We need a heavy six-axis robot arm on its own pedestal, for spot welding and handling in car-body and appliance plants. We'd sell it from the catalogue to the integrators who build those lines, about 1,500 a year. It carries 235 kg, with the load's centre up to 300 mm in front of the tool flange, and reaches 2.65 m to the wrist centre. The base should turn at least ±150° and the elbow at least 220°. The base, shoulder and elbow must do 80°/s or better, the wrist joints 100°/s. Play in the wrist's twist and bend joints has to stay under 5 arcmin, and a fitter must be able to bring it back after wear without taking the arm apart.

The tool flange is ISO 9409-1 with the 160 mm bolt circle. The floor gives us eight M24 anchors in two rows of four, rows 910 mm apart, 180 mm pitch. The robot's foot has to stand at least 450 mm above the floor to clear conveyors. Arm and pedestal together stay under 2,000 kg, so an ordinary plant truck can move them. It runs from our existing cabinet: six 400 V inverters, 24 V, and an RS-422 line for position. When the power drops it must hold its pose and still know where it is afterwards, and someone must be able to free one joint at a time by hand. If the control fails, the base, shoulder and elbow must run into mechanical stops. Expect three shifts, weld spatter, oil mist and splashes, with the cables following the arm through its whole travel.

It's a middle-priced machine: buyers compare prices, but a stopped line costs them more. We're set up like any machine builder, with turning, milling, grinding, gear cutting, sheet metal, welding and assembly in house, and the usual outside suppliers for castings, forgings, extrusions, plastic and rubber parts, springs, heat treatment, coatings and electronics.

# The design

**What 235 kg does at full stretch**

The wrist centre must reach 2.65 m, and the load hangs 500 mm beyond it: 200 to the flange and 300 in front. I put the shoulder 320 forward of the base axis, the elbow 1,135 from it, and the wrist 1,182.5 along and 200 above the elbow. With the lower arm leaning 85°, that gives 320 + 1,131 + 1,199 = 2,650 mm.

About the shoulder, the payload then makes 235 × 9.81 × 2.83 = 6.5 kN m, and the arm's own links add about as much again by mass estimate. About the elbow the payload makes 3.9 kN m, and about the bending wrist joint 1.15 kN m. These three figures size the machine.

**A motor at each joint**

A parallel linkage could drive the elbow from a motor beside the shoulder and keep weight off the arm. But its rod passes dead centre within half a turn, and the brief wants 220°. So the elbow has its own motor and reducer and swings 250°.

The motors for wrist bend and tool turn could sit behind the elbow and drive through nested shafts. I put them in the wrist instead. At 7.5 kg each, 0.80 and 1.15 m from the elbow, they cost it about 145 N m, and the forearm tube stays free for cables.

**Springs carry the shoulder**

Unaided, the shoulder would need more than twice the torque of the elbow's drive. A counterweight giving 9 kN m at 0.6 m behind the axis would weigh 1,530 kg, which breaks the mass limit. I use a spring balancer that pulls on an eye 220 mm from the axis.

Three nested coil springs have a joint rate of about 73 N/mm. The 234 mm stroke raises the pull from 25 to 42 kN. At 85° the lever is 215 mm, so the balancer gives 42 × 0.215 = 9.0 kN m. With the lower arm upright, eye, shoulder and trunnions lie in line and it gives nothing, so there the drive alone holds the upper arm and the load. Three springs fit the stroke with 40 mm left before solid.

**Six drives against their loads**

- **Base:** 26 N m through 195:1 at 80% gives 4,050 N m, and 10,125 at peak. Against about 3,800 kg m² at full stretch (estimated), it reaches 100°/s in 0.65 s.
- **Shoulder and elbow:** the same motor and 265:1 cycloidal reducer give 5,850 N m at each joint. One unit serves both, with a longer input gear at the elbow.
- **Forearm twist:** 12 N m through 137:1 gives 1,540 N m against 1,153 from the payload with the wrist bent square.
- **Wrist bend:** 9 N m through 159:1 gives 1,340 N m. That leaves 187 for the head's own weight.
- **Tool turn:** the reducer's 780 N m limit holds the payload 0.34 m off its axis.

The fastest motors are the shoulder's and the elbow's: 15 rpm × 265 = 3,975 rpm, under their 4,000. Motors and cycloidal reducers are bought, and the reducers bring their own main bearings and seals.

**Iron links with a way through them**

The links are ductile iron, sand cast with cores. That suits 1,500 a year and puts lugs, bosses and cable openings in one piece. Aluminium would need a wall 170/70 = 2.4 times as thick for the same stiffness in the same outline, so the lower arm's 11 mm would become 27 and save under a tenth of the weight. A weldment would mean many plates and joints for one bowed, hollow arm.

The lower arm's hubs are open, so that sixteen M16 screws can be tightened into each reducer and the harness can enter and leave. On a radius of 100, at about 130 kN each and a friction of 0.15, they pass 31 kN m against a 14.6 kN m peak. Both joint faces are milled in one set-up.

The forearm tube runs in two taper roller bearings 367 mm apart. The front one, 170 × 230, carries about 11.5 kN from the payload.

**A wrist whose play can be closed**

A reducer and motor in line on the bend axis would put a 205 mm motor outside the cheek. Three spur stages let the motor lie across the wrist, 382 mm behind the axis. The twist joint also has three spur stages, with the cables passing through its last gear.

Ground teeth on fixed centres would start tight but could not be reset after wear. I leave the hardened flanks unground and make the centres adjustable. Each intermediate shaft runs between an eccentric bush and a setting cap with the same 0.4 mm throw, joined by a square bar through the shaft. Turning the cap ±25° from outside moves the centre by 0.17 mm and the play by 0.12 mm. Two screws clamp it.

**Stops that meet the full drive**

At peak torque a shoulder or elbow lug arrives with 14,625 / 0.235 = 62 kN. Rubber alone would be crushed, so each lug squeezes a damper by 10 mm and then meets milled iron.

The base has a 40 mm pin. Rated torque puts 13.5 kN on it, 150 mm below its support, which makes 320 MPa. Peak torque makes 800 MPa and bends it: I accept a pin to replace after a crash. But the arm must not run past it into people, so before release a thicker one, with its boss and lug, has to be worked out for peak torque plus the 8.8 kJ of the arm swinging at 123°/s, which the motor's 4,000 rpm allow once the control has failed. It may take a few degrees off the base's travel.

**Pedestal and foot**

The pedestal is a welded S235 box, 756 × 690, with 12 mm walls between 20 mm plates. A casting would need a large pattern for what six flat plates do. The floor plate is 1,030 wide because the anchor rows are 910 apart.

Four pads are faced after welding, since welding pulls the plates out of flat. Eight M24 screws on an 800 mm circle hold the foot. For an estimated 37 kN m at an emergency stop, the worst sees 2 × 37 / (8 × 0.4) = 23 kN.

**Cables, brakes and memory**

One harness rises through the hollow base joint, enters the lower arm at the shoulder, leaves at the elbow and runs through the forearm tube. In the base joint about 425 mm of it stands upright and twists, so 170° makes 400° per metre. There the motor cables run as single cores, rated 820. The forearm's 300° over 1,030 mm makes 291° per metre. The tool motor's lead winds round the bend axis like a clock spring.

Each motor has a spring-closed brake, and six buttons on the frame free them singly, with 24 V from the cabinet. A cell keeps the position board counting without power.

**Building and servicing it**

The base reducer, frame and base are joined as one foot and lowered onto the pedestal. The shoulder drive, lower arm and complete upper arm follow. The harness goes in while the arm is open, then the wrist. The balancer is closed in a press and hung on its pins, and the covers go on last. Play is set slow shaft first. Oil plugs, setting caps and brake buttons are all reached from outside.

**Against the brief**

- **Payload and reach:** reach met, 2,650 mm. The shoulder's worst pose needs an estimated 5,800 of 5,850 N m. That 1% margin is the design's tightest spot and must be tested. With the masses open by a tenth, it doesn't show the payload met: the shoulder's and elbow's torques must be worked out again from weighed links, and springs or drives made stronger if they run over.
- **Travel:** met, ±170° at the base and 250° at the elbow.
- **Speed:** met by gearing, at least 90°/s on the main joints and 120°/s in the wrist.
- **Wrist play:** to be tested. I expect 1 arcmin at the tightest tooth and up to 3 elsewhere, because the flanks are unground. Resetting is done from outside, but its range isn't shown to be enough: the slow meshes are cut with 0.16 mm of play and a cap closes 0.12, so where the quench takes little, nothing is left for wear. The throw must grow before release.
- **Tool flange and anchors:** met, with eleven M12 and a 12 mm pin hole on the 160 mm circle, and eight 26 mm holes at 180 pitch in rows 910 apart.
- **Foot height:** met, 525 mm.
- **Mass:** 1,585 kg in the budget. A sum over the pieces comes nearer 1,750, so it must be weighed; both are under 2,000.
- **Cabinet:** wired for 400 V, 24 V and RS-422; the position board is to be tested with it. Its inverters' ratings must be checked against 16.3 A on each main joint, and 2.5 times that for a moment.
- **Power loss:** brakes and cell are there; holding torque is to be tested, and how long the cell lasts must be worked out. Freeing one joint by hand is met only while the cabinet's 24 V is on, and missed without it. Before release the buttons must get a 24 V battery of their own, with 0.75 A for one brake. A freed elbow drops its load, so the buttons also need a warning to sling the arm first.
- **Stops:** provided on all three joints. The base's 40 mm pin is too weak to be sure of stopping the arm in a crash; the thicker one's run-on is to be tested. The model still has the 40 mm pin, and its brake buttons have no battery of their own yet. The shoulder lugs see an estimated 240 MPa. What the swinging arm adds there and at the elbow must still be worked out.
- **Three shifts and dirt:** to be tested. The springs work at up to 890 MPa, and they are only blackened, in a vented housing: they need a corrosion coat, and their fatigue life has to be worked out. The position cable allows 450° per metre against 400 in the base. The loops at shoulder, elbow and wrist bend have yet to be tried through their whole travel, and lengthened or re-clipped if they pull or rub.
- **Price:** not costed.

design.py (build123d, millimetres) builds the pieces and their assembly, and ends with product, the parts list, where each made piece names the folder of its shop programs. Its other words: bodies: what moves as one, the first standing still; joins: how the copies of a body hold; joints: a tree, each at 0 in the pose drawn; loops: pins that close a linkage; couples: gears, screws, belts and cables; springs: their two ends; order: each copy with the way it comes from, and how far; show: about six seconds of the product at work; stands: false if it is held, hung or bolted down; mounted: what a wall, door or bench holds; yearly: how many are made in a year; spec: the ratings, loads, sizes and flows of such a product; drives: what moves each axis; tools: tool points with their payload; harnesses: wires and cables with their ends, holds and runs, cut to length. Part 1 of 5:

FILE: design.py
"""Six-axis industrial robot, 235 kg at 2.65 m, on a welded pedestal.

Each link is drawn in its own frame, as it lies in the calibration pose: x forward, y to the robot's left, z up.
"""
import math
from collections import defaultdict, namedtuple
from functools import cache

from build123d import *


# ---------------------------------------------------------------- axes
SHOULDER = (320, 780)  # axis 2, before axis 1 and above the base face
LOWER_ARM, ELBOW_OFFSET, FOREARM, WRIST_TO_FLANGE = 1135, 200, 1182.5, 200
POSE = {1: -56, 2: 42, 3: -4, 4: 0, 5: 52, 6: 0}
LIMITS = {1: (-170, 170), 2: (-65, 85), 3: (-180, 70), 4: (-300, 300), 5: (-130, 130), 6: (-360, 360)}
SPEED = {1: 100, 2: 90, 3: 90, 4: 170, 5: 120, 6: 190}

# ---------------------------------------------------------------- shop sizes
STOCK = 3  # on the machined faces of castings
LEAD = 1  # lead-in of bores, spigots and shaft ends
EDGE_BREAK = 0.3  # on cut edges that a hand meets; not drawn
SEAL_LEAD = (3, 6)  # ISO 6194: the cone on which a shaft enters a lip seal, off the radius and along it
SLIP, WIDE_SLIP, CLOSE_SLIP = 0.04, 0.1, 0.01  # off a spigot's diameter; off a large one's; off a ground one's that places a gear
SLOT_PLAY = 0.06  # on the width of a milled slot that takes a dowel or a ground bar
PRESS, WIDE_PRESS = 0.03, 0.09  # on the diameter of a bearing's journal or a bush; of a thin tube or ring
SEAT, WIDE_SEAT = 0.02, 0.06  # off the bore that takes a bearing, N7; off a large one's, P7
SHIM = 0.5  # DIN 988; the pack is picked at assembly to preload a pair of bearings
SHIMS = {"Shaft shim": (37, 47), "Tube shim": (140, 170)}
SQUEEZE, GLAND = 0.2, 1.36  # of O-rings and gaskets; the width of an O-ring's groove, in cords
CLEARANCE = {3: 3.4, 4: 4.5, 5: 5.5, 6: 6.6, 8: 9, 10: 11, 12: 13.5, 16: 17.5, 24: 30}
COUNTERSINK = 13.44  # ISO 10642, M6
PITCH = {3: 0.5, 4: 0.7, 5: 0.8, 6: 1, 8: 1.25, 10: 1.5, 12: 1.75, 16: 2, 20: 1.5, 24: 3, 36: 3}
PLUG_D, PLUG_L, PLUG_FACE = 20, 14, 32  # oil plugs M20 x 1.5: thread, length, sealing face
# Each axis has its zero in two reamed holes: on axes 2 and 3 one pin passes both, on the others a gauge's two pins enter them
ZERO_PIN, ZERO_PIN_R, ZERO_SEAT = (10, 14), 220, (6, 7)  # diameter and depth; from the axis
ZERO_PIN_EDGE = 14  # from the pin's middle to the edges of its tab

# ---------------------------------------------------------------- pedestal
FLOOR_PLATE, TOP_PLATE, PLATE_CORNER = (1030, 720, 20), (885, 720, 20), 6
PEDESTAL, PEDESTAL_WALL = (756, 690, 458), 12  # wall thickness
PEDESTAL_WINDOW = 440
PLATE_TOOLING = (260, 4)  # radius and count of the tooling holes in both plates
ANCHORS, ANCHOR_D = [(x, y) for x in (-455, 455) for y in (-270, -90, 90, 270)], 26
PAD, PAD_AT = (265, 210, 27), (267.5, 250)  # the four pads are faced after welding, flat within 0.1
PEDESTAL_H = FLOOR_PLATE[2] + PEDESTAL[2] + TOP_PLATE[2] + PAD[2]

# ---------------------------------------------------------------- base
BASE_TOP, BASE_WEB, BASE_RIM = 190, 162, 2  # seat of reducer 1; the screw faces under it; the drum stands clear of the pads
BASE_DRUM = [(345, BASE_RIM), (342, 106), (334, 113), (292, 121), (285, 165), (278, 172), (226, 174), (220, 180), (178, BASE_TOP - 1), (176, BASE_TOP + STOCK)]
BASE_ROOM = [(332, -30), (328, 92), (320, 100), (280, 107), (273, 150), (263, 160), (77, 160), (76, 230)]
BASE_RIBS, BASE_RIB = 24, ((108, 338, 44), (171, 322, 26))  # count; height, radius and width at foot and top
BASE_RIB_ROOM = ((96, 316, 24), (158, 310, 11))  # each rib but the four at the neck is cored out from inside
FOOT, FOOT_H = [(189, 360), (140, 300), (300, 140), (377, 189), (377, 343), (360, 360)], 37
FOOT_BOLTS, FOOT_PIN, FOOT_HOLES = [(317.3, 243.5), (243.5, 317.3)], (290, 290), [(345, 300), (305, 335)]
FOOT_GUSSET = (((150, 290), 56, 122), ((211, 358), 42, 78))  # middle, width and height at the drum and at the toe
NECK, NECK_H = [(-240, 125), (-400, 135), (-460, 200)], 176
NECK_RIB = (-378, 46, 310, 200)  # x, length, width, height
TUNNEL = (224, 160)
STOP_RADIUS, STOP_LUG = 300, (84, 56, 228)
BOX, BOX_T, BOX_EAVE = (155, 400, 172), 3, 42
BOX_WALL, BOX_RIM, BOX_WINDOW = 8, 20, (340, 120)
BOX_SCREW_Y, BOX_SCREW_Z, LID_SCREW_Y, PLATE_SCREW_Y = 158, (40, 130), (64, 190), (46, 174)
BOX_ENTRY = (70, 16)  # bore and wall where the harness leaves
POWER_SOCKET, SIGNAL_SOCKET = (-50, 106), (80, 106)
SOCKET_PLATE_T, EARTH_SCREW, EARTH_LUG = 4, (130, 90), 0.8
CLINCH_NUT = (8.7, 0.9, 11, 4)  # M6: shank and body
POWER_WINDOW, POWER_SCREWS, SIGNAL_WINDOW, SIGNAL_SCREWS = (112, 35), (130, 32), 21, (20, 20)  # Han 24 B and M23 panel cut-outs

# ---------------------------------------------------------------- axis 1
R1_FLANGE, R1_SPIGOT, R1_NECK, R1_PILOT, R1_BORE = 494, 420, 344, 160, 104  # diameters of the reducer
R1_LEVELS = (220, 262, 325, 340)  # under its flange, the frame's seat, its back, the centre wheel's seat
R1_CASE_BOLTS, R1_CARRIER_BOLTS, R1_WHEEL_BOLTS = (230, 24, 7.5), (140, 16, 0), (72, 6, 0)  # radius, count, first angle
CABLE_TUBE, CABLE_TUBE_SEAL, R1_WHEEL_PILOT = (100, 88, 226), (100, 120, 12), 120  # outside, bore, length
MOTOR_1_ANGLE, MOTOR_1_SEAT, FRAME_FLOOR = 128, 430, 424
STOP_PIN = (40, 34, 192, 420)  # shank, tip, lower end, upper end; it bears the rated torque, and bends in a crash

# ---------------------------------------------------------------- frame
FRAME_DRUM = [(264, R1_LEVELS[1] - STOCK), (264, 332), (246, 352), (196, 394), (160, 404), (88, 405), (82, FRAME_FLOOR)]
FRAME_ROOM = [(207, 230), (207, 298), (213, 303), (240, 303), (248, 311), (248, 326), (190, 379), (160, 389), (54, 390), (54, 580)]
SHOULDER_FACE, SHOULDER_R = 40, 194
TOWER_WEB, TOWER_T = [(-25, 385), (300, 385), (420, 640), (320, 780), (128, 810)], 18
TOWER_HEEL, HEEL_SWEEP = [(76, 400), (76, FRAME_FLOOR), (68, 580)], 120  # the wall behind the cable way; the radius from the web's edge into the floor
TOWER_RIB = (((28, 375), 215), ((136, 790), 134))  # middle and reach to the left, at foot and top
APRON_SIDE = [(130, 315), (318, 360), (345, 500), (415, 635), (394, 644), (324, 508), (299, 380), (130, 370)]  # its foot runs back into the drum
APRON_FRONT = [(-140, 388), (-120, 340), (150, 340), (186, 358), (186, 644), (-54, 644), (-112, 525)]
STOP_BOSS = (90, 80, 360, 470)  # length, width, underside, top
BOARD_BOX, BOARD_BOX_WALL = [(128, 386, 20), (290, 386, 20), (315, 425, 20), (315, 592, 20), (128, 592, 20)], 16
BOARD_BOX_Y = (172, 184, 257)  # back, floor, rim
CRADLE_SIDE = [(-400, 660, 82), (-420, 510, 40), (-292, 345, 27), (-135, 335, 17)]
CRADLE_FRONT = [(-443, 760), (-443, 600), (-398, 470), (-288, 318), (30, 318), (76, 440), (93, 600), (93, 760), (45, 760), (45, 605), (58, 565), (50, 450), (10, 342), (-274, 342), (-375, 480), (-403, 570), (-395, 605), (-395, 760)]
CRADLE_RIBS = [((-250, -350, 440), (-40, -160, 400), 30), ((-330, -330, 425), (-125, -100, 402), 24), ((-290, 50, 470), (-150, 10, 402), 26)]  # ends of the top edge, thickness
CRADLE_TROUGH = [(-395, 600), (-386, 475), (-281, 330), (20, 330), (63, 445), (63, 600)]
EAR_RIM = [(-443, 606), (-443, 570), (-408, 466), (-301, 318), (-282, 318), (-390, 475), (-425, 606)], 15  # section and width of the rib round the right ear
EAR_BOSSES = [((-335, 575), -410, -443), ((-350, 512), -398, -438)]  # place, foot, top
EAR_BLEND = [(-186, 72, 20), (-160, 34, 20)]  # the iron that joins the left ear to the pad of motor 1
DECK, DECK_Z = [(-200, -280), (70, -272), (150, -215), (-200, -100)], (319, 341)
FORK_PADS = [((10, 297), 268), ((-150, 297), 246)]
OIL_1, FLOOR_CLIP = ((-48, -132), 416), ((165, -145), 394)  # gearbox 1 is filled from above
OIL_1_SIDE, OIL_1_DRAIN = ([(-106, 366), (-70, 313)], 262), ([(0, 240)], 245)  # its level plug and the wheel room's drain; the drain at the foot of the reducer
FRAME_STUDS = [((22, 370), 238), ((90, 370), 222), ((76, 510), 194)]  # place, top
FRAME_BOSS, EAR_RIB = ((56, 358), 244, 19), (-345, -224, 508, 14)  # place, top, radius; from, to, height, thickness
FRAME_LUGS, LUG_R = (-102, 122), (190, 258)  # stops of axis 2, from upright
LUG_BACKING = [(SHOULDER_FACE - STOCK, 88, 190, 258), (70, 88, 190, 258), (124, 88, 130, 196)]  # behind each lug, which bears the drive's peak of 62 kN: y, width at tip and root, reach
ZERO_TAB = (SHOULDER_FACE - STOCK, 85)  # its two faces; it guides the zero pin of axis 2

# ---------------------------------------------------------------- axes 2 and 3
RM_FLANGE, RM_SPIGOT, RM_CARRIER, RM_PILOT = 388, 320, 280, 130  # diameters of the main reducer
RM_BACK, RM_THICK, RM_OUT, RM_MOTOR = 60, 62, 80, 95  # from its seat: back, screw face, output face, motor 2
RM_CENTRING = 26
RM_CASE_BOLTS, RM_CARRIER_BOLTS = (180, 32, 0), (100, 16, 0)
ELBOW_FACE, MOTOR_3_SEAT = -150, 95

# ---------------------------------------------------------------- lower arm
# z, rear, front, inner side, crease, outer side, and the rear and front edge of the outer flat
ARM_ROWS = [
    (0, -190, 190, -46, -215, -297, -152, 152),
    (130, -168, 205, -56, -238, -342, -112, 158),
    (260, -120, 218, -88, -280, -372, -25, 162),
    (400, -108, 214, -124, -305, -385, 0, 150),
    (620, -122, 192, -162, -335, -405, -25, 130),
    (860, -142, 170, -204, -352, -434, -70, 118),
    (1000, -162, 172, -234, -340, -425, -122, 132),
    (LOWER_ARM, -182, 182, -236, -340, -400, -163, 163),
]
ARM_WALL, ARM_FLANGE, ARM_PAD_D = 11, 24, 284
ARM_OPENINGS, ARM_LIP = ((138, 160), (148, 156)), 7  # half axes at shoulder and elbow; the rim under the shoulder's
ARM_BEAD = (10, 35)  # width and depth of the bead inside the rim of the shoulder's opening; no thicker than the wall that feeds it
ARM_END_SLOPES = (0.35, 0.19)  # of the outer flat beyond shoulder and elbow
ARM_OVALS, ARM_OVAL = [(40, 560), (22, 790)], (96, 68)
ARM_BOSSES = [(5, 232, -380, 13), (98, 205, -373, 13), (15, 395, -397, 24), (55, 580, -413, 14), (-20, 890, -447, 17), (60, 890, -447, 17)]  # x, z, top, radius
ARM_FRONT_BOSS, ARM_FRONT_PAD = (-232, 585, 208, 17), (-262, 800, 196, 62)  # y, z, top, size
ELBOW_PAD = (30, -305, (60, 48), 188)  # angle over the front, y, size, reach from axis 3
DAMPER, DAMPER_R = (52, 46, 18), 235
DAMPER_2, DAMPER_3 = (19, -38), (33, -201)  # angle from the arm's line, seat
DAMPER_SKEWS = (20.5, 22.5)  # on axes 2 and 3, so that each damper faces its lug squarely
DAMPER_GIVE, STOP_FACE = 10, 10  # a lug squeezes its damper so far, and then meets an iron face of this height under it
ARM_STUDS = [(-50, 500, -134), (-12, 512, -136), (-34, 648, -159), (51, 691, -166), (-28, 717, -171)]  # x, z, top

# ---------------------------------------------------------------- balancer
BALANCER_Y, TRUNNION = -175, (-400, 655)
EYE_RADIUS, EYE_D, EYE_W, EYE_SHAFT, EYE_LUG = 220, 124, 50, 50, (72, 33, 55)  # lug: radius, inner and outer face
BALANCER_SHELL = [(204, -153), (204, -128), (180, -112), (180, 300), (186, 308), (186, 340), (180, 347), (160, 349), (152, 360), (112, 364), (104, 374), (72, 374)]
BALANCER_ROOM = [(172, -190), (172, 318), (165, 326), (163.5, 336), (133, 336), (131.5, 341), (106, 341), (104.5, 346), (78, 346), (74, 352), (42, 352), (42, 410)]  # a step centres each spring
BALANCER_REAR, BALANCER_NOSE, SPRING_SEAT = -150, 371, 336
TRUNNION_BOSS, EAR_FACE = (100, 215), 265  # diameter and face; the ears' outer faces
ROD_D, ROD_L, EYE_NECK = 60, 552, 95
# The springs are of alternate hands; they pull with 25 kN when the lower arm is upright, and with 42 kN at 85 degrees.
# They are then 40 or more from solid, at 890 MPa in shear, and the outer one has swollen to 330 in its bore of 344.
SPRINGS = {"Outer spring": (26, 324, 5.5, 830), "Inner spring": (22, 260, 7, 805), "Core spring": (18, 206, 9, 795)}  # wire, outside, coils, free length
END_PLATE_BOLTS, GUIDE_BOLTS, PISTON_BOLTS, PIN_BOLTS = (190, 12, 15), (58, 6, 0), (18, 4, 45), (34, 4, 45)
PISTON, PIN_FLANGE, ROD_STUD = (328, 18, 5), (84, 6), (36, 36)  # outside, plate, step; outside, thickness; thread, length
EYE_BEARING, EYE_SEAL, ROD_BUSH = (50, 90, 23), (50, 68, 8), (60, 65, 40)  # 22210
# The springs' pull twists the right ear by 0.4 degrees; the trunnions' spherical plain bearings allow 6.
TRUNNION_BEARING, TRUNNION_BALL, TRUNNION_BEARING_AT = (50, 75, 28), (66, 35), 200  # GE 50; its ball's diameter and width; from the balancer's middle
TRUNNION_SHANK, TRUNNION_CAP, TRUNNION_BOLTS, TRUNNION_PLAY = 56, (130, 6), (52, 4, 45), 0.5
END_PLATE_PILOT, END_PLATE_T = 350, 14
GUIDE_PILOT, GUIDE_FLANGE, GUIDE_ENDS = 90, (140, 14), (-120, 26)

# ---------------------------------------------------------------- spur gears of axes 1, 4 and 5
# thin: what a tooth lacks on the pitch circle as hobbed. The wrist's meshes are cut with 0.16, 0.12 and 0.14 of play, of which the quench takes up to 0.15, 0.11 and 0.09.
# The first two are then set to 0.02 at their tightest spot, which leaves 1 arcmin at the joint there and up to 3 elsewhere; unground flanks
Gear = namedtuple("Gear", "module teeth shift thin")
CENTRE_WHEEL, PINION_1 = Gear(2.5, 116, 0, 0.07), Gear(2.5, 22, 0, 0.07)
SLOW_PINION, FAST_PINION, MOTOR_PINION = Gear(4, 16, 0.3, 0.08), Gear(2, 18, 0.4, 0.06), Gear(1.5, 17, 0.3, 0.07)
BULL = {4: Gear(4, 72, -0.3, 0.08), 5: Gear(4, 62, -0.3, 0.08)}  # 1070 MPa on the flanks at rated torque, 620 in the roots at the peak
SLOW_WHEEL = {4: Gear(2, 96, -0.4, 0.06), 5: Gear(2, 110, -0.4, 0.06)}
FAST_WHEEL = {4: Gear(1.5, 97, -0.3, 0.07), 5: Gear(1.5, 114, -0.3, 0.07)}
TRAIN_ANGLES = {4: (15, 6, -105), 5: (180, 180, 180)}  # from each shaft to the next
GEAR_SPAN, GEAR_MOTOR = 57, 40  # between the shafts' bearings; from the inner bearings to the motor's seat
BULL_TEETH, CENTRE_WHEEL_W, PINION_TEETH = (2, 36), 22, {"Large": (-72, -46), "Small": (-44, -24)}
WINDOW = 36  # lightening holes of the wheels
SLOW_SEAT, FAST_SEAT = (45, 0.07), (30, 0.05)  # a wheel's bore, and what its shaft has more
WHEEL_HUB, KEY = 20, (8, 7, 18)  # key to DIN 6885
# Each intermediate shaft runs between an eccentric bush and a setting cap with the same throw, which a square bar through the shaft turns as one.
# The play is set, and taken up after wear, from outside on the closed gearbox, the slow shaft first: a degree gives 0.005. Two screws then clamp the cap.
ECCENTRIC_BUSH, ECCENTRIC, BUSH_FLOOR = (55, 12), 0.4, 6
CAP_FLANGE, CAP_SEAT, CAP_BOLTS, CAP_TURN = (86, 6), 20, (36, 2, -40), 25  # the seat lies so far over the cover's joint; degrees each way
TIE_BAR, SHAFT_BORE = (8, 99.5), 14  # the bar is ground to h6
SHAFT_BEARING = (25, 47, 15)  # 32005

# ---------------------------------------------------------------- arm housing and tube
GEAR_4_AT, HOUSING_FRONT, COVER_4_END = -160, 278, -305
GEAR_4_CASE = [(0, 0, 178), (264, -24, 100), (279, 60, 103)]
BARREL = [(152, -150), (136, -118), (134, 150), (136, 200), (130, 262), (126, HOUSING_FRONT + STOCK)]
BARREL_ROOM = [(92, -170), (92, -131), (84, -131), (84, -114), (116, -104), (122, -90), (122, 180), (106, 192), (106, 208), (112, 208), (112, 320)]
ELBOW_HUB = [(194, ELBOW_FACE - STOCK), (194, -118), (186, -110), (176, -108), (172, -74), (150, -50), (118, 50), (118, 70)]
ELBOW_ROOM = [(157, -200), (157, -86), (138, -58), (106, 46), (96, 66), (60, 76), (60, 130)]
TOP_PAD, CLAMP_PAD = (-140, 90, 100, 146), (120, 190, -118, 134)  # from, to, width or side, height
HOUSING_TABS, SIDE_CLIP = [(190, -160), (290, -142)], (205, 0)
RIM, COVER_4_FLANGE = 20, 20  # of the gear cases
COVER_4_FEET = [(30, -120), (30, 120), (225, 88), (300, -50)]  # faced level with its boss; it stands on them while its joint is milled
BULL_4_BOLTS, BULL_4_PILOT, SLEEVE_SEAT = (58, 12, 15), 96, (76, 20)
TUBE_BEARINGS = {"rear": (140, 190, 32), "front": (170, 230, 38)}  # 32928, 32934
TUBE_FRONT_SEAT, TUBE_SEAL, SLEEVE, SLEEVE_SEAL = 205, (200, 230, 15), (80, 70, 115), (80, 100, 10)
ARM_ENTRY, COVER_4_BOSS = (104, 12), 33  # bore and depth of the seal round the harness; wall there
TUBE_D, TUBE_COLLAR, WRIST_FLANGE, WRIST_PILOT, WRIST_BOLTS = 180, 212, 228, 170, (102, 12, 15)
TUBE_WINDOW = (415, 178, 96, 96)  # x, length, width, face

# ---------------------------------------------------------------- wrist
WRIST_BACK = -576
# x, right, left, half height, corner radius
WRIST_ROWS = [(-558, -108, 108, 108, 104), (-500, -118, 124, 111, 80), (-420, -126, 146, 120, 56), (-300, -128, 156, 134, 44), (-150, -128, 156, 143, 36)]
GEAR_5_AT = 114
LEFT_CHEEK = [(0, 0, 150), (-150, 0, 150), (-372, 0, 102)]
CHEEK_NOTCH = (18, 90)  # the left cheek's nose is bevelled above and below a land
RIGHT_CHEEK = [(0, 0, 148), (-150, 0, 148), (-432, 0, 99)]
FORK = (-112, 103, 80)  # inner faces of the cheeks; faces of the bearing bosses
FORK_GAP = [(200, FORK[0]), (-265, FORK[0]), (-330, -45), (-320, 35), (-205, FORK[1]), (200, FORK[1])]
CABLE_RIM, CABLE_COVER_TOP, CABLE_COVER_T = -140, -168, 8
COVER_POSTS, COVER_POST_SEAT = [(-160, 42), (-160, -42)], -157
FOAM_T, FOAM = 5, 3.2  # the cable cover's gasket, free and with the cover down on its posts
# The deep left cheek takes the thrust both ways, in a crossed roller bearing whose rings are both clamped.
# The thin right cheek gives along the axis, so that its ball bearing carries only across it.
CROSSED_BEARING, CROSSED_SEAT, GEAR_SEAL = (100, 150, 20), 89, (110, 130, 8)
RETAINER, RETAINER_BOLTS = (134, 186, 6), (84, 12, 15)
TILT_BEARING, TILT_SEAL = (100, 140, 20), (100, 120, 12)
TILT_HUB, TILT_PILOT, TILT_BOLTS = 77, 52, (36, 8, 22.5)  # faces for gear and trunnion; the trunnion's screws
BULL_5_BOLTS = (37, 12, 0)  # a dowel and eleven M12 at 70 kN, which pass 4200 N m by friction
TILT_BODY, TILT_BACK, TILT_FACE = (72, 41), -168, 140  # half width, half flat
TILT_LID, GEAR_CAP = 4, (100, 10)  # the cap keeps the oil from the screws of the axis 5 gear
TILT_BOSS = (-25, 64, 86)  # x, radius, height
TILT_PAD, TILT_STUD = (108, 24, 94), (72, 11, 92)  # the pad of the zero hole: from, width, height; x, radius and reach of the boss on the upper right slope
TILT_LUG, BUFFER = (94, 136, -108, 38), (40, 30)  # from, to, side, half height
STOP_5 = (132, 118)  # the angle at which the lug meets a buffer, and where along the lug
R6_FLANGE, R6_SPIGOT, R6_CARRIER, R6_PILOT = 180, 140, 130, 50  # diameters of the reducer
R6_BACK, R6_THICK, R6_OUT, R6_MOTOR = 28, 18, 28, 65  # from its seat
R6_CASE_BOLTS, R6_CARRIER_BOLTS = (80, 12, 15), (38, 8, 0)
TOOL_FLANGE, TOOL_RECESS, TOOL_CIRCLE, TOOL_THREAD = 200, (100, 8), 160, 18  # ISO 9409-1-160-11-M12

# ---------------------------------------------------------------- motors
Motor = namedtuple("Motor", "side length bolt screw pilot shaft nose socket bearing torque kg")
MOTORS = {
    "Large": Motor(184, 260, 76, 12, 130, 38, 20, (24, 38), (40, 68, 15), 26, 24),
    "Medium": Motor(146, 290, 60, 10, 110, 28, 16, (16, 28), (30, 55, 13), 12, 14),
    "Small": Motor(108, 205, 41, 6, 80, 28, 16, (16, 28), (30, 55, 13), 9, 7.5),
}
MOTOR_FLANGE, MOTOR_PILOT, MOTOR_LID = 14, 8, 8
# A screw draws each pinion's taper into the motor's shaft, where it passes 80 or 235 N m without play, against peaks of 30 and 65.
TAPER, TANG = 1 / 10, (7, 2.5)  # on the diameter; length of the flat at its tip, and its depth under the socket's mouth
MOTOR_SCREW = {12: 30, 10: 30, 6: 25}  # length for each thread
DRAW_SCREW, DRAW_SEAT = {24: (8, 60), 16: (6, 50)}, -10  # for each shank: the screw that holds a pinion in the motor's shaft; where its head bears
SOCKET_APART, SOCKET_OUT = 22, 14
O_RING, REDUCER_O_RING, RESOLVER = 2.5, 3.5, (20.6, 52, 20)
TORQUE_PER_AMP = 1.6  # wound for 4000 rpm at 400 V

# ---------------------------------------------------------------- boards and cable holders
BOARD_T, STANDOFF, BOARD_HOLE = 1.6, 10, 5  # thickness, height over the floor, holes from the edge
MEASURING_BOARD, MEASURING_AT = (124, 120), (253, 529)
BRAKE_BOARD, BRAKE_AT, BRAKE_PEGS = (58, 200), (157, 489), [(-24.3, y) for y in (-80, -65.3, -54.7)]
BUTTON_SPOTS = [(146, 416 + 22 * k) for k in range(6)]
BUTTON, BUTTON_PANEL = (12, 23, 5), 6  # thread, depth to the tips of its tabs, their pitch; the cover's thickness there
BREATHER_AT, COVER_PLATE_AT = (152, 574), (272, 452)
BOARD_WINDOW, BATTERY_AT, BATTERY = (222, 425), (290, 428), (26, 50)
BOARD_COVER_T, GASKET_T = 8, 2
GASKET = GASKET_T * (1 - SQUEEZE)  # as tightened
GROMMET_HOLE = 60
BRACKETS = {"Short bracket": 46, "Middle bracket": 110, "Long bracket": 165}
BRACKET_T, BRACKET_W, BRACKET_FOOT, BRACKET_HOLES = 4, 40, 58, [(-48, -10), (-48, 10)]
BRACKET_CLIP = (10, 11)  # the clip's nut: across, and below the tip
CLIP_W, CLIP_BAND = 15, 2.8
TRUNNION_CLIP, LOOP_CLIP = (0, 43), (-20, -120)  # at the ends of the loop round axis 5
BASE_BUNDLE, TRUNK, BOARD_BUNDLE, WRIST_BUNDLE, TILT_BUNDLE = 23, 26, 18, 15, 10  # diameters of the harness


# ================================================================ sketches and features
PLANES = {"x": Plane.YZ, "y": Plane.XZ, "z": Plane.XY}

# Machining. side: where the tool comes from ("+y"); points: across that axis; levels are measured along it.
Seats = namedtuple("Seats", "name side points top steps")  # stepped round seats; steps: (diameter, level of the floor)
Facing = namedtuple("Facing", "name side circles top level rim", defaults=[0])  # a flat face within an outline, or only a rim so wide
Spigot = namedtuple("Spigot", "name side centre outside d top level")  # a face round a raised pilot
Slots = namedtuple("Slots", "name side radius arcs width top level")  # curved round the axis; arcs: (from, to) in degrees
Holes = namedtuple("Holes", "name side points level d depth kind", defaults=["drill"])  # kind: drill, sink (with the drill's point), countersunk, tap or ream


def spot(axis, across, level):
    """The point at a level along an axis; across is (y, z), (x, z) or (x, y)."""
    u, v = across
    return Vector({"x": (level, u, v), "y": (u, level, v), "z": (u, v, level)}[axis[-1]])


def sign(side):
    return -1 if side[0] == "-" else 1


def opposite(side):
    return ("+" if side[0] == "-" else "-") + side[1]


def way(side):
    return spot(side, (0, 0), sign(side))


def polar(radius, angle, centre=(0, 0)):
    return centre[0] + radius * math.cos(math.radians(angle)), centre[1] + radius * math.sin(math.radians(angle))


def ring(radius, count, first=0, centre=(0, 0)):
    return [polar(radius, first + 360 * k / count, centre) for k in range(count)]


def turned_points(points, angle, centre=(0, 0)):
    return [polar(math.hypot(u, v), angle + math.degrees(math.atan2(v, u)), centre) for u, v in points]


def inset(circles, by):
    return [(u, v, r - by) for u, v, r in circles]


def oblong(centre, length, width, radius):
    """The corner circles of a rounded rectangle."""
    return [(centre[0] + a * (length / 2 - radius), centre[1] + b * (width / 2 - radius), radius) for a, b in ((1, 1), (-1, 1), (-1, -1), (1, -1))]


def tangents(circles):
    """For each circle of an outline (anticlockwise), the angles at which its arc starts and ends."""
    leaves = [math.degrees(math.atan2(b[1] - a[1], b[0] - a[0]) - math.acos((a[2] - b[2]) / math.dist(a[:2], b[:2]))) for a, b in zip(circles, circles[1:] + circles[:1])]
    return [(start, start + (end - start) % 360) for start, end in zip(leaves[-1:] + leaves, leaves)]


def both_sides(circles):
    """An outline that passes a row of circles on one side and comes back on the other."""
    return circles + circles[-2:0:-1]


def belt(circles):
    """The face inside a belt that is laid round circles (u, v, radius)."""
    arcs = [[polar(r, angle, (u, v)) for angle in (a, (a + b) / 2, b)] for (u, v, r), (a, b) in zip(circles, tangents(circles))]
    with BuildSketch() as face:
        with BuildLine():
            for arc, after in zip(arcs, arcs[1:] + arcs[:1]):
                ThreePointArc(*arc)
                Line(arc[2], after[0])
        make_face()
    return face.sketch


def band(circles, width):
    with BuildSketch() as face:
        add(belt(circles))
        add(belt(inset(circles, width)), mode=Mode.SUBTRACT)
    return face.sketch


def outline(points, radius=0):
    """A polygon with rounded corners."""
    with BuildSketch() as face:
        Polygon(*points, align=None)
        if radius:
            fillet(face.vertices(), radius)
    return face.sketch


def oval(centre, a, b=None):
    with BuildSketch() as face:
        with Locations(centre):
            Ellipse(a, b) if b else Circle(a)
    return face.sketch


def arc_slot(radius, start, end, width):
    with BuildSketch() as face:
        SlotArc(Edge.make_circle(radius, start_angle=start, end_angle=end), width)
    return face.sketch


def laid(sketch, axis, level):
    return (Pos(spot(axis, (0, 0), level)) * PLANES[axis[-1]].location * sketch).face()


def slab(sketch, axis, start, end):
    """A sketch extruded along an axis, from one level to another."""
    return Solid.extrude(laid(sketch, axis, start), spot(axis, (0, 0), end - start))


def lofted(axis, sections, ruled=True):
    """A loft through (sketch, level) pairs."""
    return Solid.make_loft([laid(sketch, axis, level).outer_wire() for sketch, level in sections], ruled)


def revolved(profile, axis="z", centre=(0, 0)):
    """A closed profile of (radius, level) revolved about an axis."""
    with BuildPart() as body:
        with BuildSketch(Plane.XZ):
            Polygon(*profile, align=None)
        revolve(axis=Axis.Z)
    return (Plane(spot(axis, centre, 0), z_dir=way(axis[-1])).location * body.part).solid()


def drum(profile, axis="z", centre=(0, 0)):
    """A solid of revolution whose profile is closed along the axis."""
    return revolved([(0, profile[0][1]), *profile, (0, profile[-1][1])], axis, centre)


def rod(d, start, end, axis="z", centre=(0, 0)):
    return Solid.make_cylinder(d / 2, abs(end - start), Plane(spot(axis, centre, min(start, end)), z_dir=way(axis[-1])))


def boss(radius, foot, top, axis, centre):
    """A cast boss with 5 degrees of draft and a broken edge."""
    edge = math.copysign(1.5, top - foot)
    return drum([(radius + abs(top - foot) * 0.09, foot), (radius, top - edge), (radius - 1.5, top)], axis, centre)


def cuts(features):
    """What the machining takes away."""
    solids = []
    for f in features:
        up = sign(f.side)
        if isinstance(f, Facing):
            solids.append(slab(band(f.circles, f.rim) if f.rim else belt(f.circles), f.side, f.level, f.top))
        elif isinstance(f, Spigot):
            r, above = f.d / 2, f.top + up
            solids.append(revolved([(r, f.level), (r, f.top - up * LEAD), (r - LEAD - 1, above), (f.outside / 2, above), (f.outside / 2, f.level)], f.side, f.centre))
        elif isinstance(f, Slots):
            solids += [slab(arc_slot(f.radius, *arc, f.width), f.side, f.level, f.top) for arc in f.arcs]
        elif isinstance(f, Holes) and f.kind == "sink":
            solids += [drum([(f.d / 2, f.level), (f.d / 2, f.level - up * f.depth), (0.1, f.level - up * (f.depth + 0.3 * f.d))], f.side, p) for p in f.points]
        elif isinstance(f, Holes) and f.kind == "countersunk":
            solids += [drum([(COUNTERSINK / 2, f.level), (f.d / 2, f.level - up * (COUNTERSINK - f.d) / 2), (f.d / 2, f.level - up * f.depth)], f.side, p) for p in f.points]
        elif isinstance(f, Holes):
            solids += [rod(f.d, f.level, f.level - up * f.depth, f.side, p) for p in f.points]
        else:
            profile = [(f.steps[0][0] / 2, f.top), (f.steps[0][0] / 2, f.steps[0][1])]
            for (_, mouth), (d, floor) in zip(f.steps, f.steps[1:]):
                profile += [(d / 2 + LEAD, mouth), (d / 2, mouth - up * LEAD), (d / 2, floor)]
            solids += [drum(profile, f.side, p) for p in f.points]
    return solids


def machined(blank, features):
    with BuildPart() as piece:
        add(blank)
        for kinds in ((Facing, Slots), (Seats, Spigot), Holes):
            if tools := cuts([f for f in features if isinstance(f, kinds)]):
                add(tools, mode=Mode.SUBTRACT)
    return piece.part


def cored(skin, room):
    with BuildPart() as casting:
        add(skin)
        add(room, mode=Mode.SUBTRACT)
    return casting.part


def motor_bolts(size, centre=(0, 0), turn=0):
    return ring(MOTORS[size].bolt * math.sqrt(2), 4, 45 + turn, centre)


def motor_seat(size, side, centre, level, wall, turn=0):
    """Face, pilot bore and threads for a motor."""
    m, up = MOTORS[size], sign(side)
    corners = [(*p, 24) for p in ring((m.side / 2 - 21) * math.sqrt(2), 4, 45 + turn, centre)]
    return [
        Facing("motor seat", side, corners, level + up * 20, level),
        Seats("motor pilot", side, [centre], level + up, [(m.pilot + 6, level), (m.pilot, level - up * wall)]),
        Holes("motor screws", side, motor_bolts(size, centre, turn), level, m.screw, MOTOR_SCREW[m.screw] - MOTOR_FLANGE + 3, "tap"),
    ]


def oil_ports(side, points, level, wall):
    return [Seats("oil plug faces", side, points, level + sign(side) * 12, [(PLUG_FACE, level)]), Holes("oil ports", side, points, level, PLUG_D, wall, "tap")]


def zero_seat(axis, side, at, level):
    return Holes(f"zero of axis {axis}", side, [at], level + sign(side), ZERO_SEAT[0], ZERO_SEAT[1] + 1, "ream")


def centres(a, b):
    return a.module * (a.teeth + b.teeth) / 2


def train(axis):
    """Where the slow shaft, the fast shaft and the motor of axis 4 or 5 lie."""
    slow = polar(centres(BULL[axis], SLOW_PINION), TRAIN_ANGLES[axis][0])
    fast = polar(centres(SLOW_WHEEL[axis], FAST_PINION), TRAIN_ANGLES[axis][1], slow)
    return slow, fast, polar(centres(FAST_WHEEL[axis], MOTOR_PINION), TRAIN_ANGLES[axis][2], fast)


def pockets(axis):
    """Where the eccentric bushes lie: in the middle of their range, their throw stands across the line of centres."""
    return [polar(ECCENTRIC, toward + 90, at) for at, toward in zip(train(axis)[:2], TRAIN_ANGLES[axis])]


def along(circles, count, first=0.0):
    """Points at even steps round an outline, starting in the middle of its first arc."""
    wire = belt(circles).face().outer_wire()
    start = wire.param_at_point(polar(circles[0][2], sum(tangents(circles)[0]) / 2, circles[0][:2]))
    return [(round(p.X, 1), round(p.Y, 1)) for p in (wire.position_at((start + (k + first) / count) % 1) for k in range(count))]


# ================================================================ frames of the links
MOTOR_1_AT = polar(centres(CENTRE_WHEEL, PINION_1), MOTOR_1_ANGLE)
ELBOW = (0, -ELBOW_OFFSET)  # axis 3 in the arm housing
OIL_3 = [polar(128, angle, ELBOW) for angle in (-90, 20)], -20  # drain; fill and level, which leaves 23 % of air with the upper arm level
TUBE_END = FOREARM + WRIST_BACK
# With the lower arm upright, the eye lies on the line from axis 2 to the trunnions, and the balancer gives no moment.
EYE = polar(EYE_RADIUS, math.degrees(math.atan2(TRUNNION[1] - SHOULDER[1], TRUNNION[0] - SHOULDER[0])))

BASE = Pos(0, 0, PEDESTAL_H)
FRAME = BASE * Rot(0, 0, POSE[1])
ARM = FRAME * Pos(spot("y", SHOULDER, 0)) * Rot(0, POSE[2], 0)
HOUSING = ARM * Pos(0, 0, LOWER_ARM) * Rot(0, POSE[3], 0) * Pos(0, 0, ELBOW_OFFSET)
TUBE = HOUSING * Rot(POSE[4], 0, 0)
WRIST = TUBE * Pos(FOREARM, 0, 0)
TILT = WRIST * Rot(0, POSE[5], 0)
TOOL = TILT * Rot(POSE[6], 0, 0)
TO_EYE = (FRAME.inverse() * ARM * Pos(spot("y", EYE, 0))).position - spot("y", TRUNNION, 0)
BALANCER = FRAME * Pos(spot("y", TRUNNION, BALANCER_Y)) * Rot(0, -math.degrees(math.atan2(TO_EYE.Z, TO_EYE.X)), 0)
ROD = BALANCER * Pos(TO_EYE.length, 0, 0)


# ================================================================ outer forms of the castings
QUARTERS = [(1, 1), (-1, 1), (-1, -1), (1, -1)]


def quartered(points):
    return [(a * x, b * y) for a, b in QUARTERS for x, y in points]


def crown_ribs(sections):
    rib = lofted("z", [(belt(oblong(((250 + r) / 2, 0), r - 250, w, 5)), z) for z, r, w in sections])
    return [Rot(0, 0, 360 * (k + 0.5) / BASE_RIBS) * rib for k in range(BASE_RIBS)]


@cache
def base_skin():
    with BuildPart() as foot:
        for axis, reach in (("y", 0), ("x", FOOT[3][0] - FOOT[0][1])):
            add(lofted(axis, [(outline([(u - w / 2, BASE_RIM), (u + w / 2, BASE_RIM), (u + w / 2 - 5, h), (u - w / 2 + 5, h)]), v + k * reach) for k, ((u, v), w, h) in enumerate(FOOT_GUSSET)]))
        add(lofted("z", [(outline(quartered([(FOOT[3][0] - less, FOOT[0][1] - less)])), z) for less, z in ((3, 0), (10, 130))]), mode=Mode.INTERSECT)
        extrude(laid(outline(FOOT, 8), "z", -STOCK), FOOT_H + STOCK + 1.5, dir=(0, 0, 1), taper=2)
    with BuildPart() as base:
        add(foot.part)
        mirror(about=Plane.XZ)
        mirror(about=Plane.YZ)
        add(drum(BASE_DRUM))
        add(crown_ribs(BASE_RIB))
        add(lofted("z", [(outline([(x, k * (y - less)) for k in (1, -1) for x, y in NECK[::k]]), z) for less, z in ((0, BASE_RIM), (6, NECK_H))]))
        x, length, width, height = NECK_RIB
        add(lofted("z", [(belt(oblong((x + 16, 0), length + 44, width + 20, 12)), BASE_RIM), (belt(oblong((x, 0), length, width, 12)), height)]))
        length, width, height = STOP_LUG
        add(lofted("z", [(belt(oblong((-STOP_RADIUS - 5, 0), length + more, width + more, 24)), z) for more, z in ((4, 140), (0, height))]))
    return base.part


def stop_lug(centre, angle, start, end, width, outer=LUG_R[1]):
    """A lug on the ring of axis 2 or 3, at an angle from +z toward +x."""
    inner = LUG_R[0]
    lug = outline([(-width / 2 - 8, inner - 14), (width / 2 + 8, inner - 14), (width / 2, outer), (-width / 2, outer)], 6)
    return slab(Pos(*centre) * Rot(0, 0, -angle) * lug, "y", start, end)


def lug_backing(angle):
    """It ties a stop of axis 2 to the whole width of the ring."""
    root = SHOULDER_R - 29
    return lofted("y", [(Pos(*SHOULDER) * Rot(0, 0, -angle) * outline([(-wide / 2, root), (wide / 2, root), (tip / 2, reach), (-tip / 2, reach)], 6), y) for y, tip, wide, reach in LUG_BACKING])


def tower_heel():
    """It carries the web's rear edge round the cable way, and sweeps it out toward the pad of motor 1."""
    with BuildSketch() as side:
        add(outline(TOWER_WEB))
        with Locations((0, FRAME_FLOOR)):
            Rectangle(2 * HEEL_SWEEP, 30, align=(Align.CENTER, Align.MAX))
        fillet(side.vertices().sort_by_distance((0, FRAME_FLOOR))[0], HEEL_SWEEP)
    with BuildPart() as heel:
        add(drum(TOWER_HEEL))
        add(slab(side.sketch, "y", SHOULDER_FACE + 1, 100), mode=Mode.INTERSECT)
    return heel.part


@cache
def frame_skin():
    face, seat = SHOULDER_FACE - STOCK, SHOULDER_FACE + RM_MOTOR + STOCK
    with BuildPart() as rim:
        add(slab(band(CRADLE_SIDE, EAR_RIM[1]), "y", -500, -250))
        add(slab(outline(EAR_RIM[0]), "x", -500, -100), mode=Mode.INTERSECT)
    with BuildPart() as cradle:
        add(slab(belt(CRADLE_SIDE), "y", -500, 150))
        add(slab(outline(CRADLE_FRONT, 14), "x", -500, -100), mode=Mode.INTERSECT)
        add(slab(outline([(-345, 425), (-290, 350), (20, 350), (55, 425), (-60, 398), (-270, 398)]), "x", -332, -316))
        add(rim.part)
        add([boss(19, foot, top, "y", at) for at, foot, top in EAR_BOSSES])
        start, end, z, t = EAR_RIB
        add(slab(outline([(-400, z - t / 2), (-400, z + t / 2), (-423, z + t / 2), (-419, z - t / 2)]), "x", start, end))
    with BuildPart() as ribs:  # they lead the balancer's pull into the drum
        floor = min(z for _, z in CRADLE_TROUGH)
        for (x, y, high), (u, v, low), t in CRADLE_RIBS:
            length = math.hypot(u - x, v - y)
            with BuildSketch(Plane((x, y, 0), (u - x, v - y, 0), (v - y, x - u, 0))):
                Polygon((0, floor), (length, floor), (length, low), (0, high), align=None)
            extrude(amount=t / 2, both=True)
        add(slab(outline(CRADLE_TROUGH), "x", -500, 200), mode=Mode.INTERSECT)
    with BuildPart() as apron:
        add(slab(outline(APRON_SIDE, 5), "y", -200, 300))
        add(slab(outline(APRON_FRONT, 5), "x", 100, 450), mode=Mode.INTERSECT)
        add([stop_lug(SHOULDER, angle, -45, face, LUG_BACKING[0][1]) for angle in FRAME_LUGS])
        add([lug_backing(angle) for angle in FRAME_LUGS])
        add(stop_lug(SHOULDER, 0, *ZERO_TAB, 56, ZERO_PIN_R + ZERO_PIN_EDGE))
        add(rod(2 * SHOULDER_R + 40, -200, face, "y", SHOULDER), mode=Mode.SUBTRACT)
    with BuildPart() as frame:
        add(drum(FRAME_DRUM))
        add(slab(outline(DECK, 10), "z", *DECK_Z))
        add(lofted("x", [(outline([(-272, 320), (-200, 320), (-200, 342), (-272, 342)]), 66), (outline([(-142, 378), (-60, 345), (-60, 378), (-142, 404)]), 292)]))
        add(cradle.part)
        add(ribs.part)
        add(slab(outline(TOWER_WEB), "y", SHOULDER_FACE + 1, SHOULDER_FACE + TOWER_T))
        add(tower_heel())
        # The ring is dished round the motor.
        add(drum([(SHOULDER_R, face), (SHOULDER_R, 128), (188, 135), (176, 135), (168, 124), (132, 124), (126, seat)], "y", SHOULDER))
        add(lofted("z", [(belt(oblong((x, (SHOULDER_FACE + 4 + reach) / 2), 20, reach - SHOULDER_FACE - 4, 6)), z) for (x, z), reach in TOWER_RIB]))
        add(apron.part)
        add(slab(belt(BOARD_BOX), "y", SHOULDER_FACE + 6, BOARD_BOX_Y[2] + STOCK))
        length, width, low, high = STOP_BOSS
        add(slab(belt(oblong((STOP_RADIUS + 2, 0), length, width, 10)), "z", low - STOCK, high + STOCK))
        side = MOTORS["Large"].side + 4
        add(slab(Pos(*MOTOR_1_AT) * Rot(0, 0, MOTOR_1_ANGLE) * belt(oblong((0, 0), side, side, 22)), "z", 330, MOTOR_1_SEAT + STOCK))
        add(slab(belt(EAR_BLEND), "z", 360, MOTOR_1_SEAT + STOCK))
        add(boss(22, 380, OIL_1[1] + STOCK, "z", OIL_1[0]))
        add([boss(19, foot, OIL_1_SIDE[1] + STOCK, "y", at) for at, foot in zip(OIL_1_SIDE[0], (205, 240))])
        add([boss(10, top - 57, top, "y", at) for at, top in FRAME_STUDS])
        add(boss(FRAME_BOSS[2], 205, FRAME_BOSS[1], "y", FRAME_BOSS[0]))
        add(boss(30, 340, FLOOR_CLIP[1], "z", FLOOR_CLIP[0]))
        add([slab(belt(oblong(at, 96, 58, 6)), "y", 205, face) for at, face in FORK_PADS])
    return frame.part


def eased(rows, count):
    """Rows at even steps on curves that pass through the given rows and never overshoot them."""
    steps = [math.hypot(b[0] - a[0], max(abs(v - u) for u, v in zip(a[1:], b[1:]))) for a, b in zip(rows, rows[1:])]
    rates = [[(v - u) / h for u, v in zip(a, b)] for a, b, h in zip(rows, rows[1:], steps)]
    slopes = [rates[0], *([2 * p * q / (p + q) if p * q > 0 else 0 for p, q in zip(a, b)] for a, b in zip(rates, rates[1:])), rates[-1]]
    out = []
    for i in range(count):
        s, k = i * sum(steps) / (count - 1), 0
        while k < len(steps) - 1 and s > steps[k]:
            s, k = s - steps[k], k + 1
        t, h = s / steps[k], steps[k]
        out.append([(1 + 2 * t) * (1 - t) ** 2 * a + t * (1 - t) ** 2 * h * p + t * t * (3 - 2 * t) * b + t * t * (t - 1) * h * q for a, b, p, q in zip(rows[k], rows[k + 1], slopes[k], slopes[k + 1])])
    return out


def arm_loft(wall=0):
    """The lower arm's eight-sided body, closed by a barrel round each axis; with a wall, the room inside."""

    def barrel(row, toward, slope):
        z, _, r, inner, crease, outer, _, flat = row
        for angle in (80, 68, 54, 38, 20):
            c, s = polar(1, angle)
            yield z + toward * r * s, -r * c, r * c, inner, crease + slope * r * s, outer + slope * flat * s, -flat * c, flat * c, z + toward * flat * s, c

    rows = [(z, rear + wall, front - wall, inner - wall, crease + wall / 3, outer + wall, a + wall / 2, b - wall / 2) for z, rear, front, inner, crease, outer, a, b in ARM_ROWS]
    rows = [*barrel(rows[0], -1, ARM_END_SLOPES[0]), *((*row, row[0], 1) for row in rows), *list(barrel(rows[-1], 1, ARM_END_SLOPES[1]))[::-1]]
    wires = []
    for z, rear, front, inner, crease, outer, a, b, z_flat, full in eased(rows, 30):
        edge = (13 - wall / 2) * full
        corners = [(rear + edge, inner, z), (front - edge, inner, z), (front, inner - 13, z), (front, crease, z), (b, outer, z_flat), (a, outer, z_flat), (rear, crease, z), (rear, inner - 13, z)]
        wires.append(Wire.make_polygon(corners))
    sides = Shell.make_loft(wires).faces()
    caps = [Face(Wire.make_polygon([points[k] for k in part])) for points in ([e @ 0 for e in w.order_edges()] for w in (wires[0], wires[-1])) for part in ((0, 1, 2, 3, 6, 7), (3, 4, 5, 6))]
    return Solid(Shell([*sides, *caps])).fix()


ARM_HUBS = [((0, 0), SHOULDER_FACE - RM_OUT), ((0, LOWER_ARM), ELBOW_FACE - RM_OUT)]  # centre, joint face
ARM_STOPS = [((0, 0), 90, *DAMPER_2), ((0, LOWER_ARM), -90, *DAMPER_3)]  # centre, the arm's line from there, the dampers' angle and seat


def damper_spots():
    """Where the dampers of axes 2 and 3 sit on the lower arm: (x, z), seat, angle, and the side on which the lug meets them."""
    return [(polar(DAMPER_R, line + k * angle, centre), seat, line + k * (angle + skew), k) for (centre, line, angle, seat), skew in zip(ARM_STOPS, DAMPER_SKEWS) for k in (-1, 1)]


def stop_block(centre, line, angle, seat, skew):
    """The iron between the two dampers of an axis, against which a lug squeezes them."""
    length, width, height = DAMPER
    ends = [p for k in (-1, 1) for p in turned_points([(r, k * (STOCK - width / 2)) for r in (-length, 3 * length)[::-k]], line + k * (angle + skew), polar(DAMPER_R, line + k * angle, centre))]
    with BuildSketch() as section:
        add(oval(centre, DAMPER_R + length / 2 + 2))
        add(oval(centre, DAMPER_R - length / 2 - 2), mode=Mode.SUBTRACT)
        add(outline(ends), mode=Mode.INTERSECT)
    return slab(section.sketch, "y", seat - 58, seat + height)

@cache
def lower_arm_skin():
    lug_r, _, lug_face = EYE_LUG
    (a, b), flat = ARM_OPENINGS[0], ARM_ROWS[0][5] + 1
    with BuildPart() as lip:
        add(slab(oval((0, 0), a + ARM_LIP, b + ARM_LIP), "y", -180, flat))
        add(slab(outline([(-180, -60), *((flat - ARM_END_SLOPES[0] * z, z) for z in (-60, -180)), (-180, -180)]), "x", -200, 200), mode=Mode.INTERSECT)
    with BuildPart() as arm:
        add([arm_loft(), lip.part])
        for centre, face in ARM_HUBS:
            add(rod(ARM_PAD_D, face - 30, face + STOCK, "y", centre))
        add(slab(belt([(*EYE, lug_r), (-110, -60, 62), (-105, 60, 62)]), "y", BALANCER_Y - lug_face - STOCK, BALANCER_Y + lug_face))
        add([boss(r, top + 22, top, "y", (x, z)) for x, z, top, r in ARM_BOSSES])
        add(slab(belt([(x, z, 8) for x, z, _, _ in ARM_BOSSES[-2:]]), "y", -425, -442))
        y, z, top, r = ARM_FRONT_BOSS
        add(boss(r, top - 20, top, "x", (y, z)))
        y, z, top, size = ARM_FRONT_PAD
        add(lofted("x", [(belt(oblong((y, z), size + 14, size + 14, 10)), top - 30), (belt(oblong((y, z), size, size, 6)), top)]))
        angle, y, (length, width), reach = ELBOW_PAD
        add(Pos(0, 0, LOWER_ARM) * Rot(0, -angle, 0) * lofted("x", [(belt(oblong((y, 0), length + more, width + more, 6)), reach - 3 * more) for more in (4, 0)]))
        add([boss(DAMPER[0] / 2 + 1, seat - (58 if k < 2 else 36), seat + STOCK, "y", at) for k, (at, seat, *_) in enumerate(damper_spots())])
        add([stop_block(*stop, skew) for stop, skew in zip(ARM_STOPS, DAMPER_SKEWS)])
        add([rod(22, top - 16, top, "y", (x, z)) for x, z, top in ARM_STUDS])
    return arm.part


GEAR_4_RIM = GEAR_4_AT - GEAR_SPAN
GEAR_5_RIM = GEAR_5_AT + GEAR_SPAN


@cache
def arm_housing_skin():
    motor = train(4)[2]
    with BuildPart() as lug:
        add(stop_lug(ELBOW, 55, -208, -112, 104))
        add(rod(RM_FLANGE + 40, -250, ELBOW_FACE - STOCK, "y", ELBOW), mode=Mode.SUBTRACT)
        add(stop_lug(ELBOW, 180, -176, -120, 36, ZERO_PIN_R + ZERO_PIN_EDGE))
        add(rod(2 * (ZERO_PIN_R - ZERO_PIN_EDGE), -250, ELBOW_FACE - STOCK, "y", ELBOW), mode=Mode.SUBTRACT)
    with BuildPart() as housing:
        add(drum(BARREL, "x"))
        add(lofted("x", [(belt(GEAR_4_CASE), GEAR_4_RIM - STOCK), (belt(GEAR_4_CASE), GEAR_4_AT + 10), (belt(inset(GEAR_4_CASE, 8)), GEAR_4_AT + 18)]))
        add([boss(39, GEAR_4_AT + 10, GEAR_4_AT + 29, "x", at) for at in train(4)[:2]])
        side = MOTORS["Medium"].side + 4
        add(slab(belt(oblong(motor, side, side, 22)), "x", GEAR_4_AT + 4, GEAR_4_AT + GEAR_MOTOR + STOCK))
        add(drum(ELBOW_HUB, "y", ELBOW))
        add([boss(21, -72, OIL_3[1] + STOCK, "y", at) for at in OIL_3[0]])
        add([rod(PLUG_FACE + 2, OIL_3[1] + STOCK, MOTOR_3_SEAT, "y", at) for at in OIL_3[0]], mode=Mode.SUBTRACT)
        add([Pos(spot("y", ELBOW, 0)) * Rot(0, angle, 0) * slab(outline([(-112, 100), (-112, 182), (-72, 180), (20, 122), (20, 100)]), "x", -6, 6) for angle in (145, 215)])
        side = MOTORS["Large"].side + 4
        add(slab(belt(oblong(ELBOW, side, side, 22)), "y", 52, MOTOR_3_SEAT + STOCK))
        add(lug.part)
        start, end, width, height = TOP_PAD
        add(lofted("z", [(belt(oblong(((start + end) / 2 - 10, 0), end - start + 20 + more, width + more, 12)), z) for more, z in ((12, 112), (0, height))]))
        start, end, side, height = CLAMP_PAD
        add(lofted("y", [(belt(oblong(((start + end) / 2, height - 32), end - start + more, 64, 8)), y) for more, y in ((30, -30), (0, side))]))
        for k in (1, -1):
            add(slab(Pos(*ELBOW) * Rot(0, 0, -55) * belt(oblong((42 * k, 180), 16, 130, 5)), "y", -120, -22))
        add([slab(belt(oblong((y, z + 20), 44, 76, 12)), "x", GEAR_4_AT - 12, GEAR_4_AT + 4) for y, z in HOUSING_TABS])
        add(boss(26, 120, 146, "y", SIDE_CLIP))
        add(slab(belt(oblong((GEAR_4_AT - 28, -176), 44, 64, 10)), "y", 104, 120))
        add(slab(outline([(60, -300), (250, -150), (250, -120), (60, -100)]), "y", -30, -14))
    return housing.part


def cover_4_loft(wall=0):
    """The cover's dome, which falls away over the intermediate gears; with a wall, the room inside."""
    rows = [(0, 0, GEAR_4_RIM + STOCK + wall), (1, 0, GEAR_4_RIM - 22), (3, 26, COVER_4_END + 32), (8, 36, COVER_4_END + 18 + wall / 2), (18, 42, COVER_4_END + 10 + wall), (32, 44, COVER_4_END + 8 + wall)]
    y, z, r = GEAR_4_CASE[2]
    return lofted("x", [(belt(inset([*GEAR_4_CASE[:2], (y - fall / 5, z - fall, r)], by + wall)), x) for by, fall, x in rows])


@cache
def axis_4_cover_skin():
    with BuildPart() as cover:
        add(cover_4_loft())
        add([drum([(12.5, GEAR_4_RIM - COVER_4_FLANGE - STOCK), (14.5, COVER_4_END)], "x", at) for at in COVER_4_SCREWS], mode=Mode.SUBTRACT)
        add([drum([(46, GEAR_4_RIM - CAP_SEAT - STOCK), (49, COVER_4_END)], "x", at) for at in train(4)[:2]], mode=Mode.SUBTRACT)  # wells of the setting caps
        add(boss(74, COVER_4_END + 10, COVER_4_END - STOCK, "x", (0, 0)))
        add([boss(10, COVER_4_END + 10, COVER_4_END - STOCK, "x", at) for at in COVER_4_FEET])
    return cover.part


@cache
def tube_skin():
    rear, front, seal = (d / 2 + STOCK for d in (TUBE_BEARINGS["rear"][0], TUBE_BEARINGS["front"][0], TUBE_SEAL[0]))
    shoulder, flange = TUBE_FRONT_SEAT + TUBE_BEARINGS["front"][2], WRIST_FLANGE / 2 + STOCK
    profile = [(rear, GEAR_4_AT - STOCK), (rear, -122), (67, -112), (67, 160), (82, 190), (front, 200), (front, shoulder - 5), (seal, shoulder - STOCK), (seal, HOUSING_FRONT - 2),
               (TUBE_COLLAR / 2, HOUSING_FRONT + 1), (TUBE_COLLAR / 2, 300), (96, 312), (TUBE_D / 2, 335), (TUBE_D / 2 - 1, TUBE_END - 27), (flange, TUBE_END - 25), (flange, TUBE_END + STOCK)]
    x, length, width, face = TUBE_WINDOW
    with BuildPart() as tube:
        add(drum(profile, "x"))
        add(lofted("y", [(belt([(x + k * (length - width) / 2, 0, width / 2 + more) for k in (1, -1)]), y) for more, y in ((6, 62), (1, face))]))
        for k in (1, -1):
            add(lofted("y", [(belt([(545, 0, 15 + more), (525, 0, 15 + more)]), k * y) for more, y in ((4, 84), (0, 99))]))
    return tube.part


def beside_lug(reach, gap):
    """The two points that lie so far along the tilt housing's lug and so far before its face, when it stands at either stop."""
    return [turned_points([(reach, k * (TILT_LUG[3] + gap))], k * STOP_5[0])[0] for k in (1, -1)]


BUFFERS_5 = beside_lug(STOP_5[1], BUFFER[0] / 2)


@cache
def wrist_skin():
    right, left, bosses = FORK
    motor = train(5)[2]
    with BuildPart() as gap:
        add(slab(outline(FORK_GAP, 50), "z", -200, 200))
        add(rod(196, right, left, "y", motor), mode=Mode.SUBTRACT)
    with BuildPart() as cradle:  # the lug squeezes a buffer into it
        upper, lower = zip(*(beside_lug(STOP_5[1] + along_lug, gap) for along_lug, gap in ((-24, 32), (24, 32), (24, 62))))
        add(slab(outline([*upper, *lower[::-1]], 3), "y", right - 2, right + BUFFER[1] - 2))
        add([rod(BUFFER[0] + 2, right - 3, 0, "y", at) for at in BUFFERS_5], mode=Mode.SUBTRACT)
    with BuildPart() as wrist:
        add(lofted("x", [(belt(oblong(((a + b) / 2, 0), b - a, 2 * half, r)), x) for x, a, b, half, r in WRIST_ROWS], ruled=False))
        add(slab(belt(both_sides(LEFT_CHEEK)), "y", left - 10, GEAR_5_RIM + STOCK))
        add(slab(belt(both_sides(RIGHT_CHEEK)), "y", right + 40, CABLE_RIM - STOCK))
        add(gap.part, mode=Mode.SUBTRACT)
        add(drum([(WRIST_PILOT / 2 + STOCK, WRIST_BACK - 6), (WRIST_PILOT / 2 + STOCK + 1, WRIST_BACK - STOCK), (WRIST_FLANGE / 2, WRIST_BACK - STOCK), (WRIST_FLANGE / 2, WRIST_BACK + 28), (100, WRIST_BACK + 44)], "x"))
        add(drum([(108, left + 2), (102, bosses + 10), (86, bosses + 9), (83, bosses)], "y"))
        add(drum([(90, right - 2), (83, -bosses)], "y"))
        add([boss(38, left + 2, left - 18, "y", at) for at in train(5)[:2]])
        add([slab(outline([(126, left - 2), (152, left - 2), (152, left + 27)]), "z", k * CHEEK_NOTCH[0], k * CHEEK_NOTCH[1]) for k in (1, -1)], mode=Mode.SUBTRACT)
        add(cradle.part)
    return wrist.part


@cache
def cable_cover_skin():
    levels = [(0, CABLE_RIM + STOCK), (1, CABLE_COVER_TOP + 16), (4, CABLE_COVER_TOP + 8), (11, CABLE_COVER_TOP + 3), (26, CABLE_COVER_TOP)]
    with BuildPart() as cover:
        add(lofted("y", [(belt(inset(both_sides(RIGHT_CHEEK), by)), y) for by, y in levels]))
        add(drum([(19, CABLE_COVER_TOP - 1), (16, CABLE_COVER_TOP + 1.5)], "y"), mode=Mode.SUBTRACT)
    return cover.part


@cache
def axis_5_cover_skin():
    slow, fast, _ = train(5)
    with BuildPart() as cover:
        add(lofted("y", [(belt(inset(both_sides(LEFT_CHEEK), by)), GEAR_5_RIM + y) for by, y in ((0, -STOCK), (0.5, 8), (2.5, 10))]))
        add(lofted("y", [(belt([(*at, r) for at in (slow, (fast[0] - 20, 0))]), GEAR_5_RIM + y) for r, y in ((60, 8), (52, 24), (49, 25))]))
        add(boss(84, GEAR_5_RIM + 8, GEAR_5_RIM + 15, "y", (0, 0)))
        add([boss(14, GEAR_5_RIM + 8, OIL_5[1] + 2, "y", at) for at in OIL_5[0]])
    return cover.part


def octagon(half, flat):
    return [(half, flat), (flat, half), (-flat, half), (-half, flat), (-half, -flat), (-flat, -half), (flat, -half), (half, -flat)]
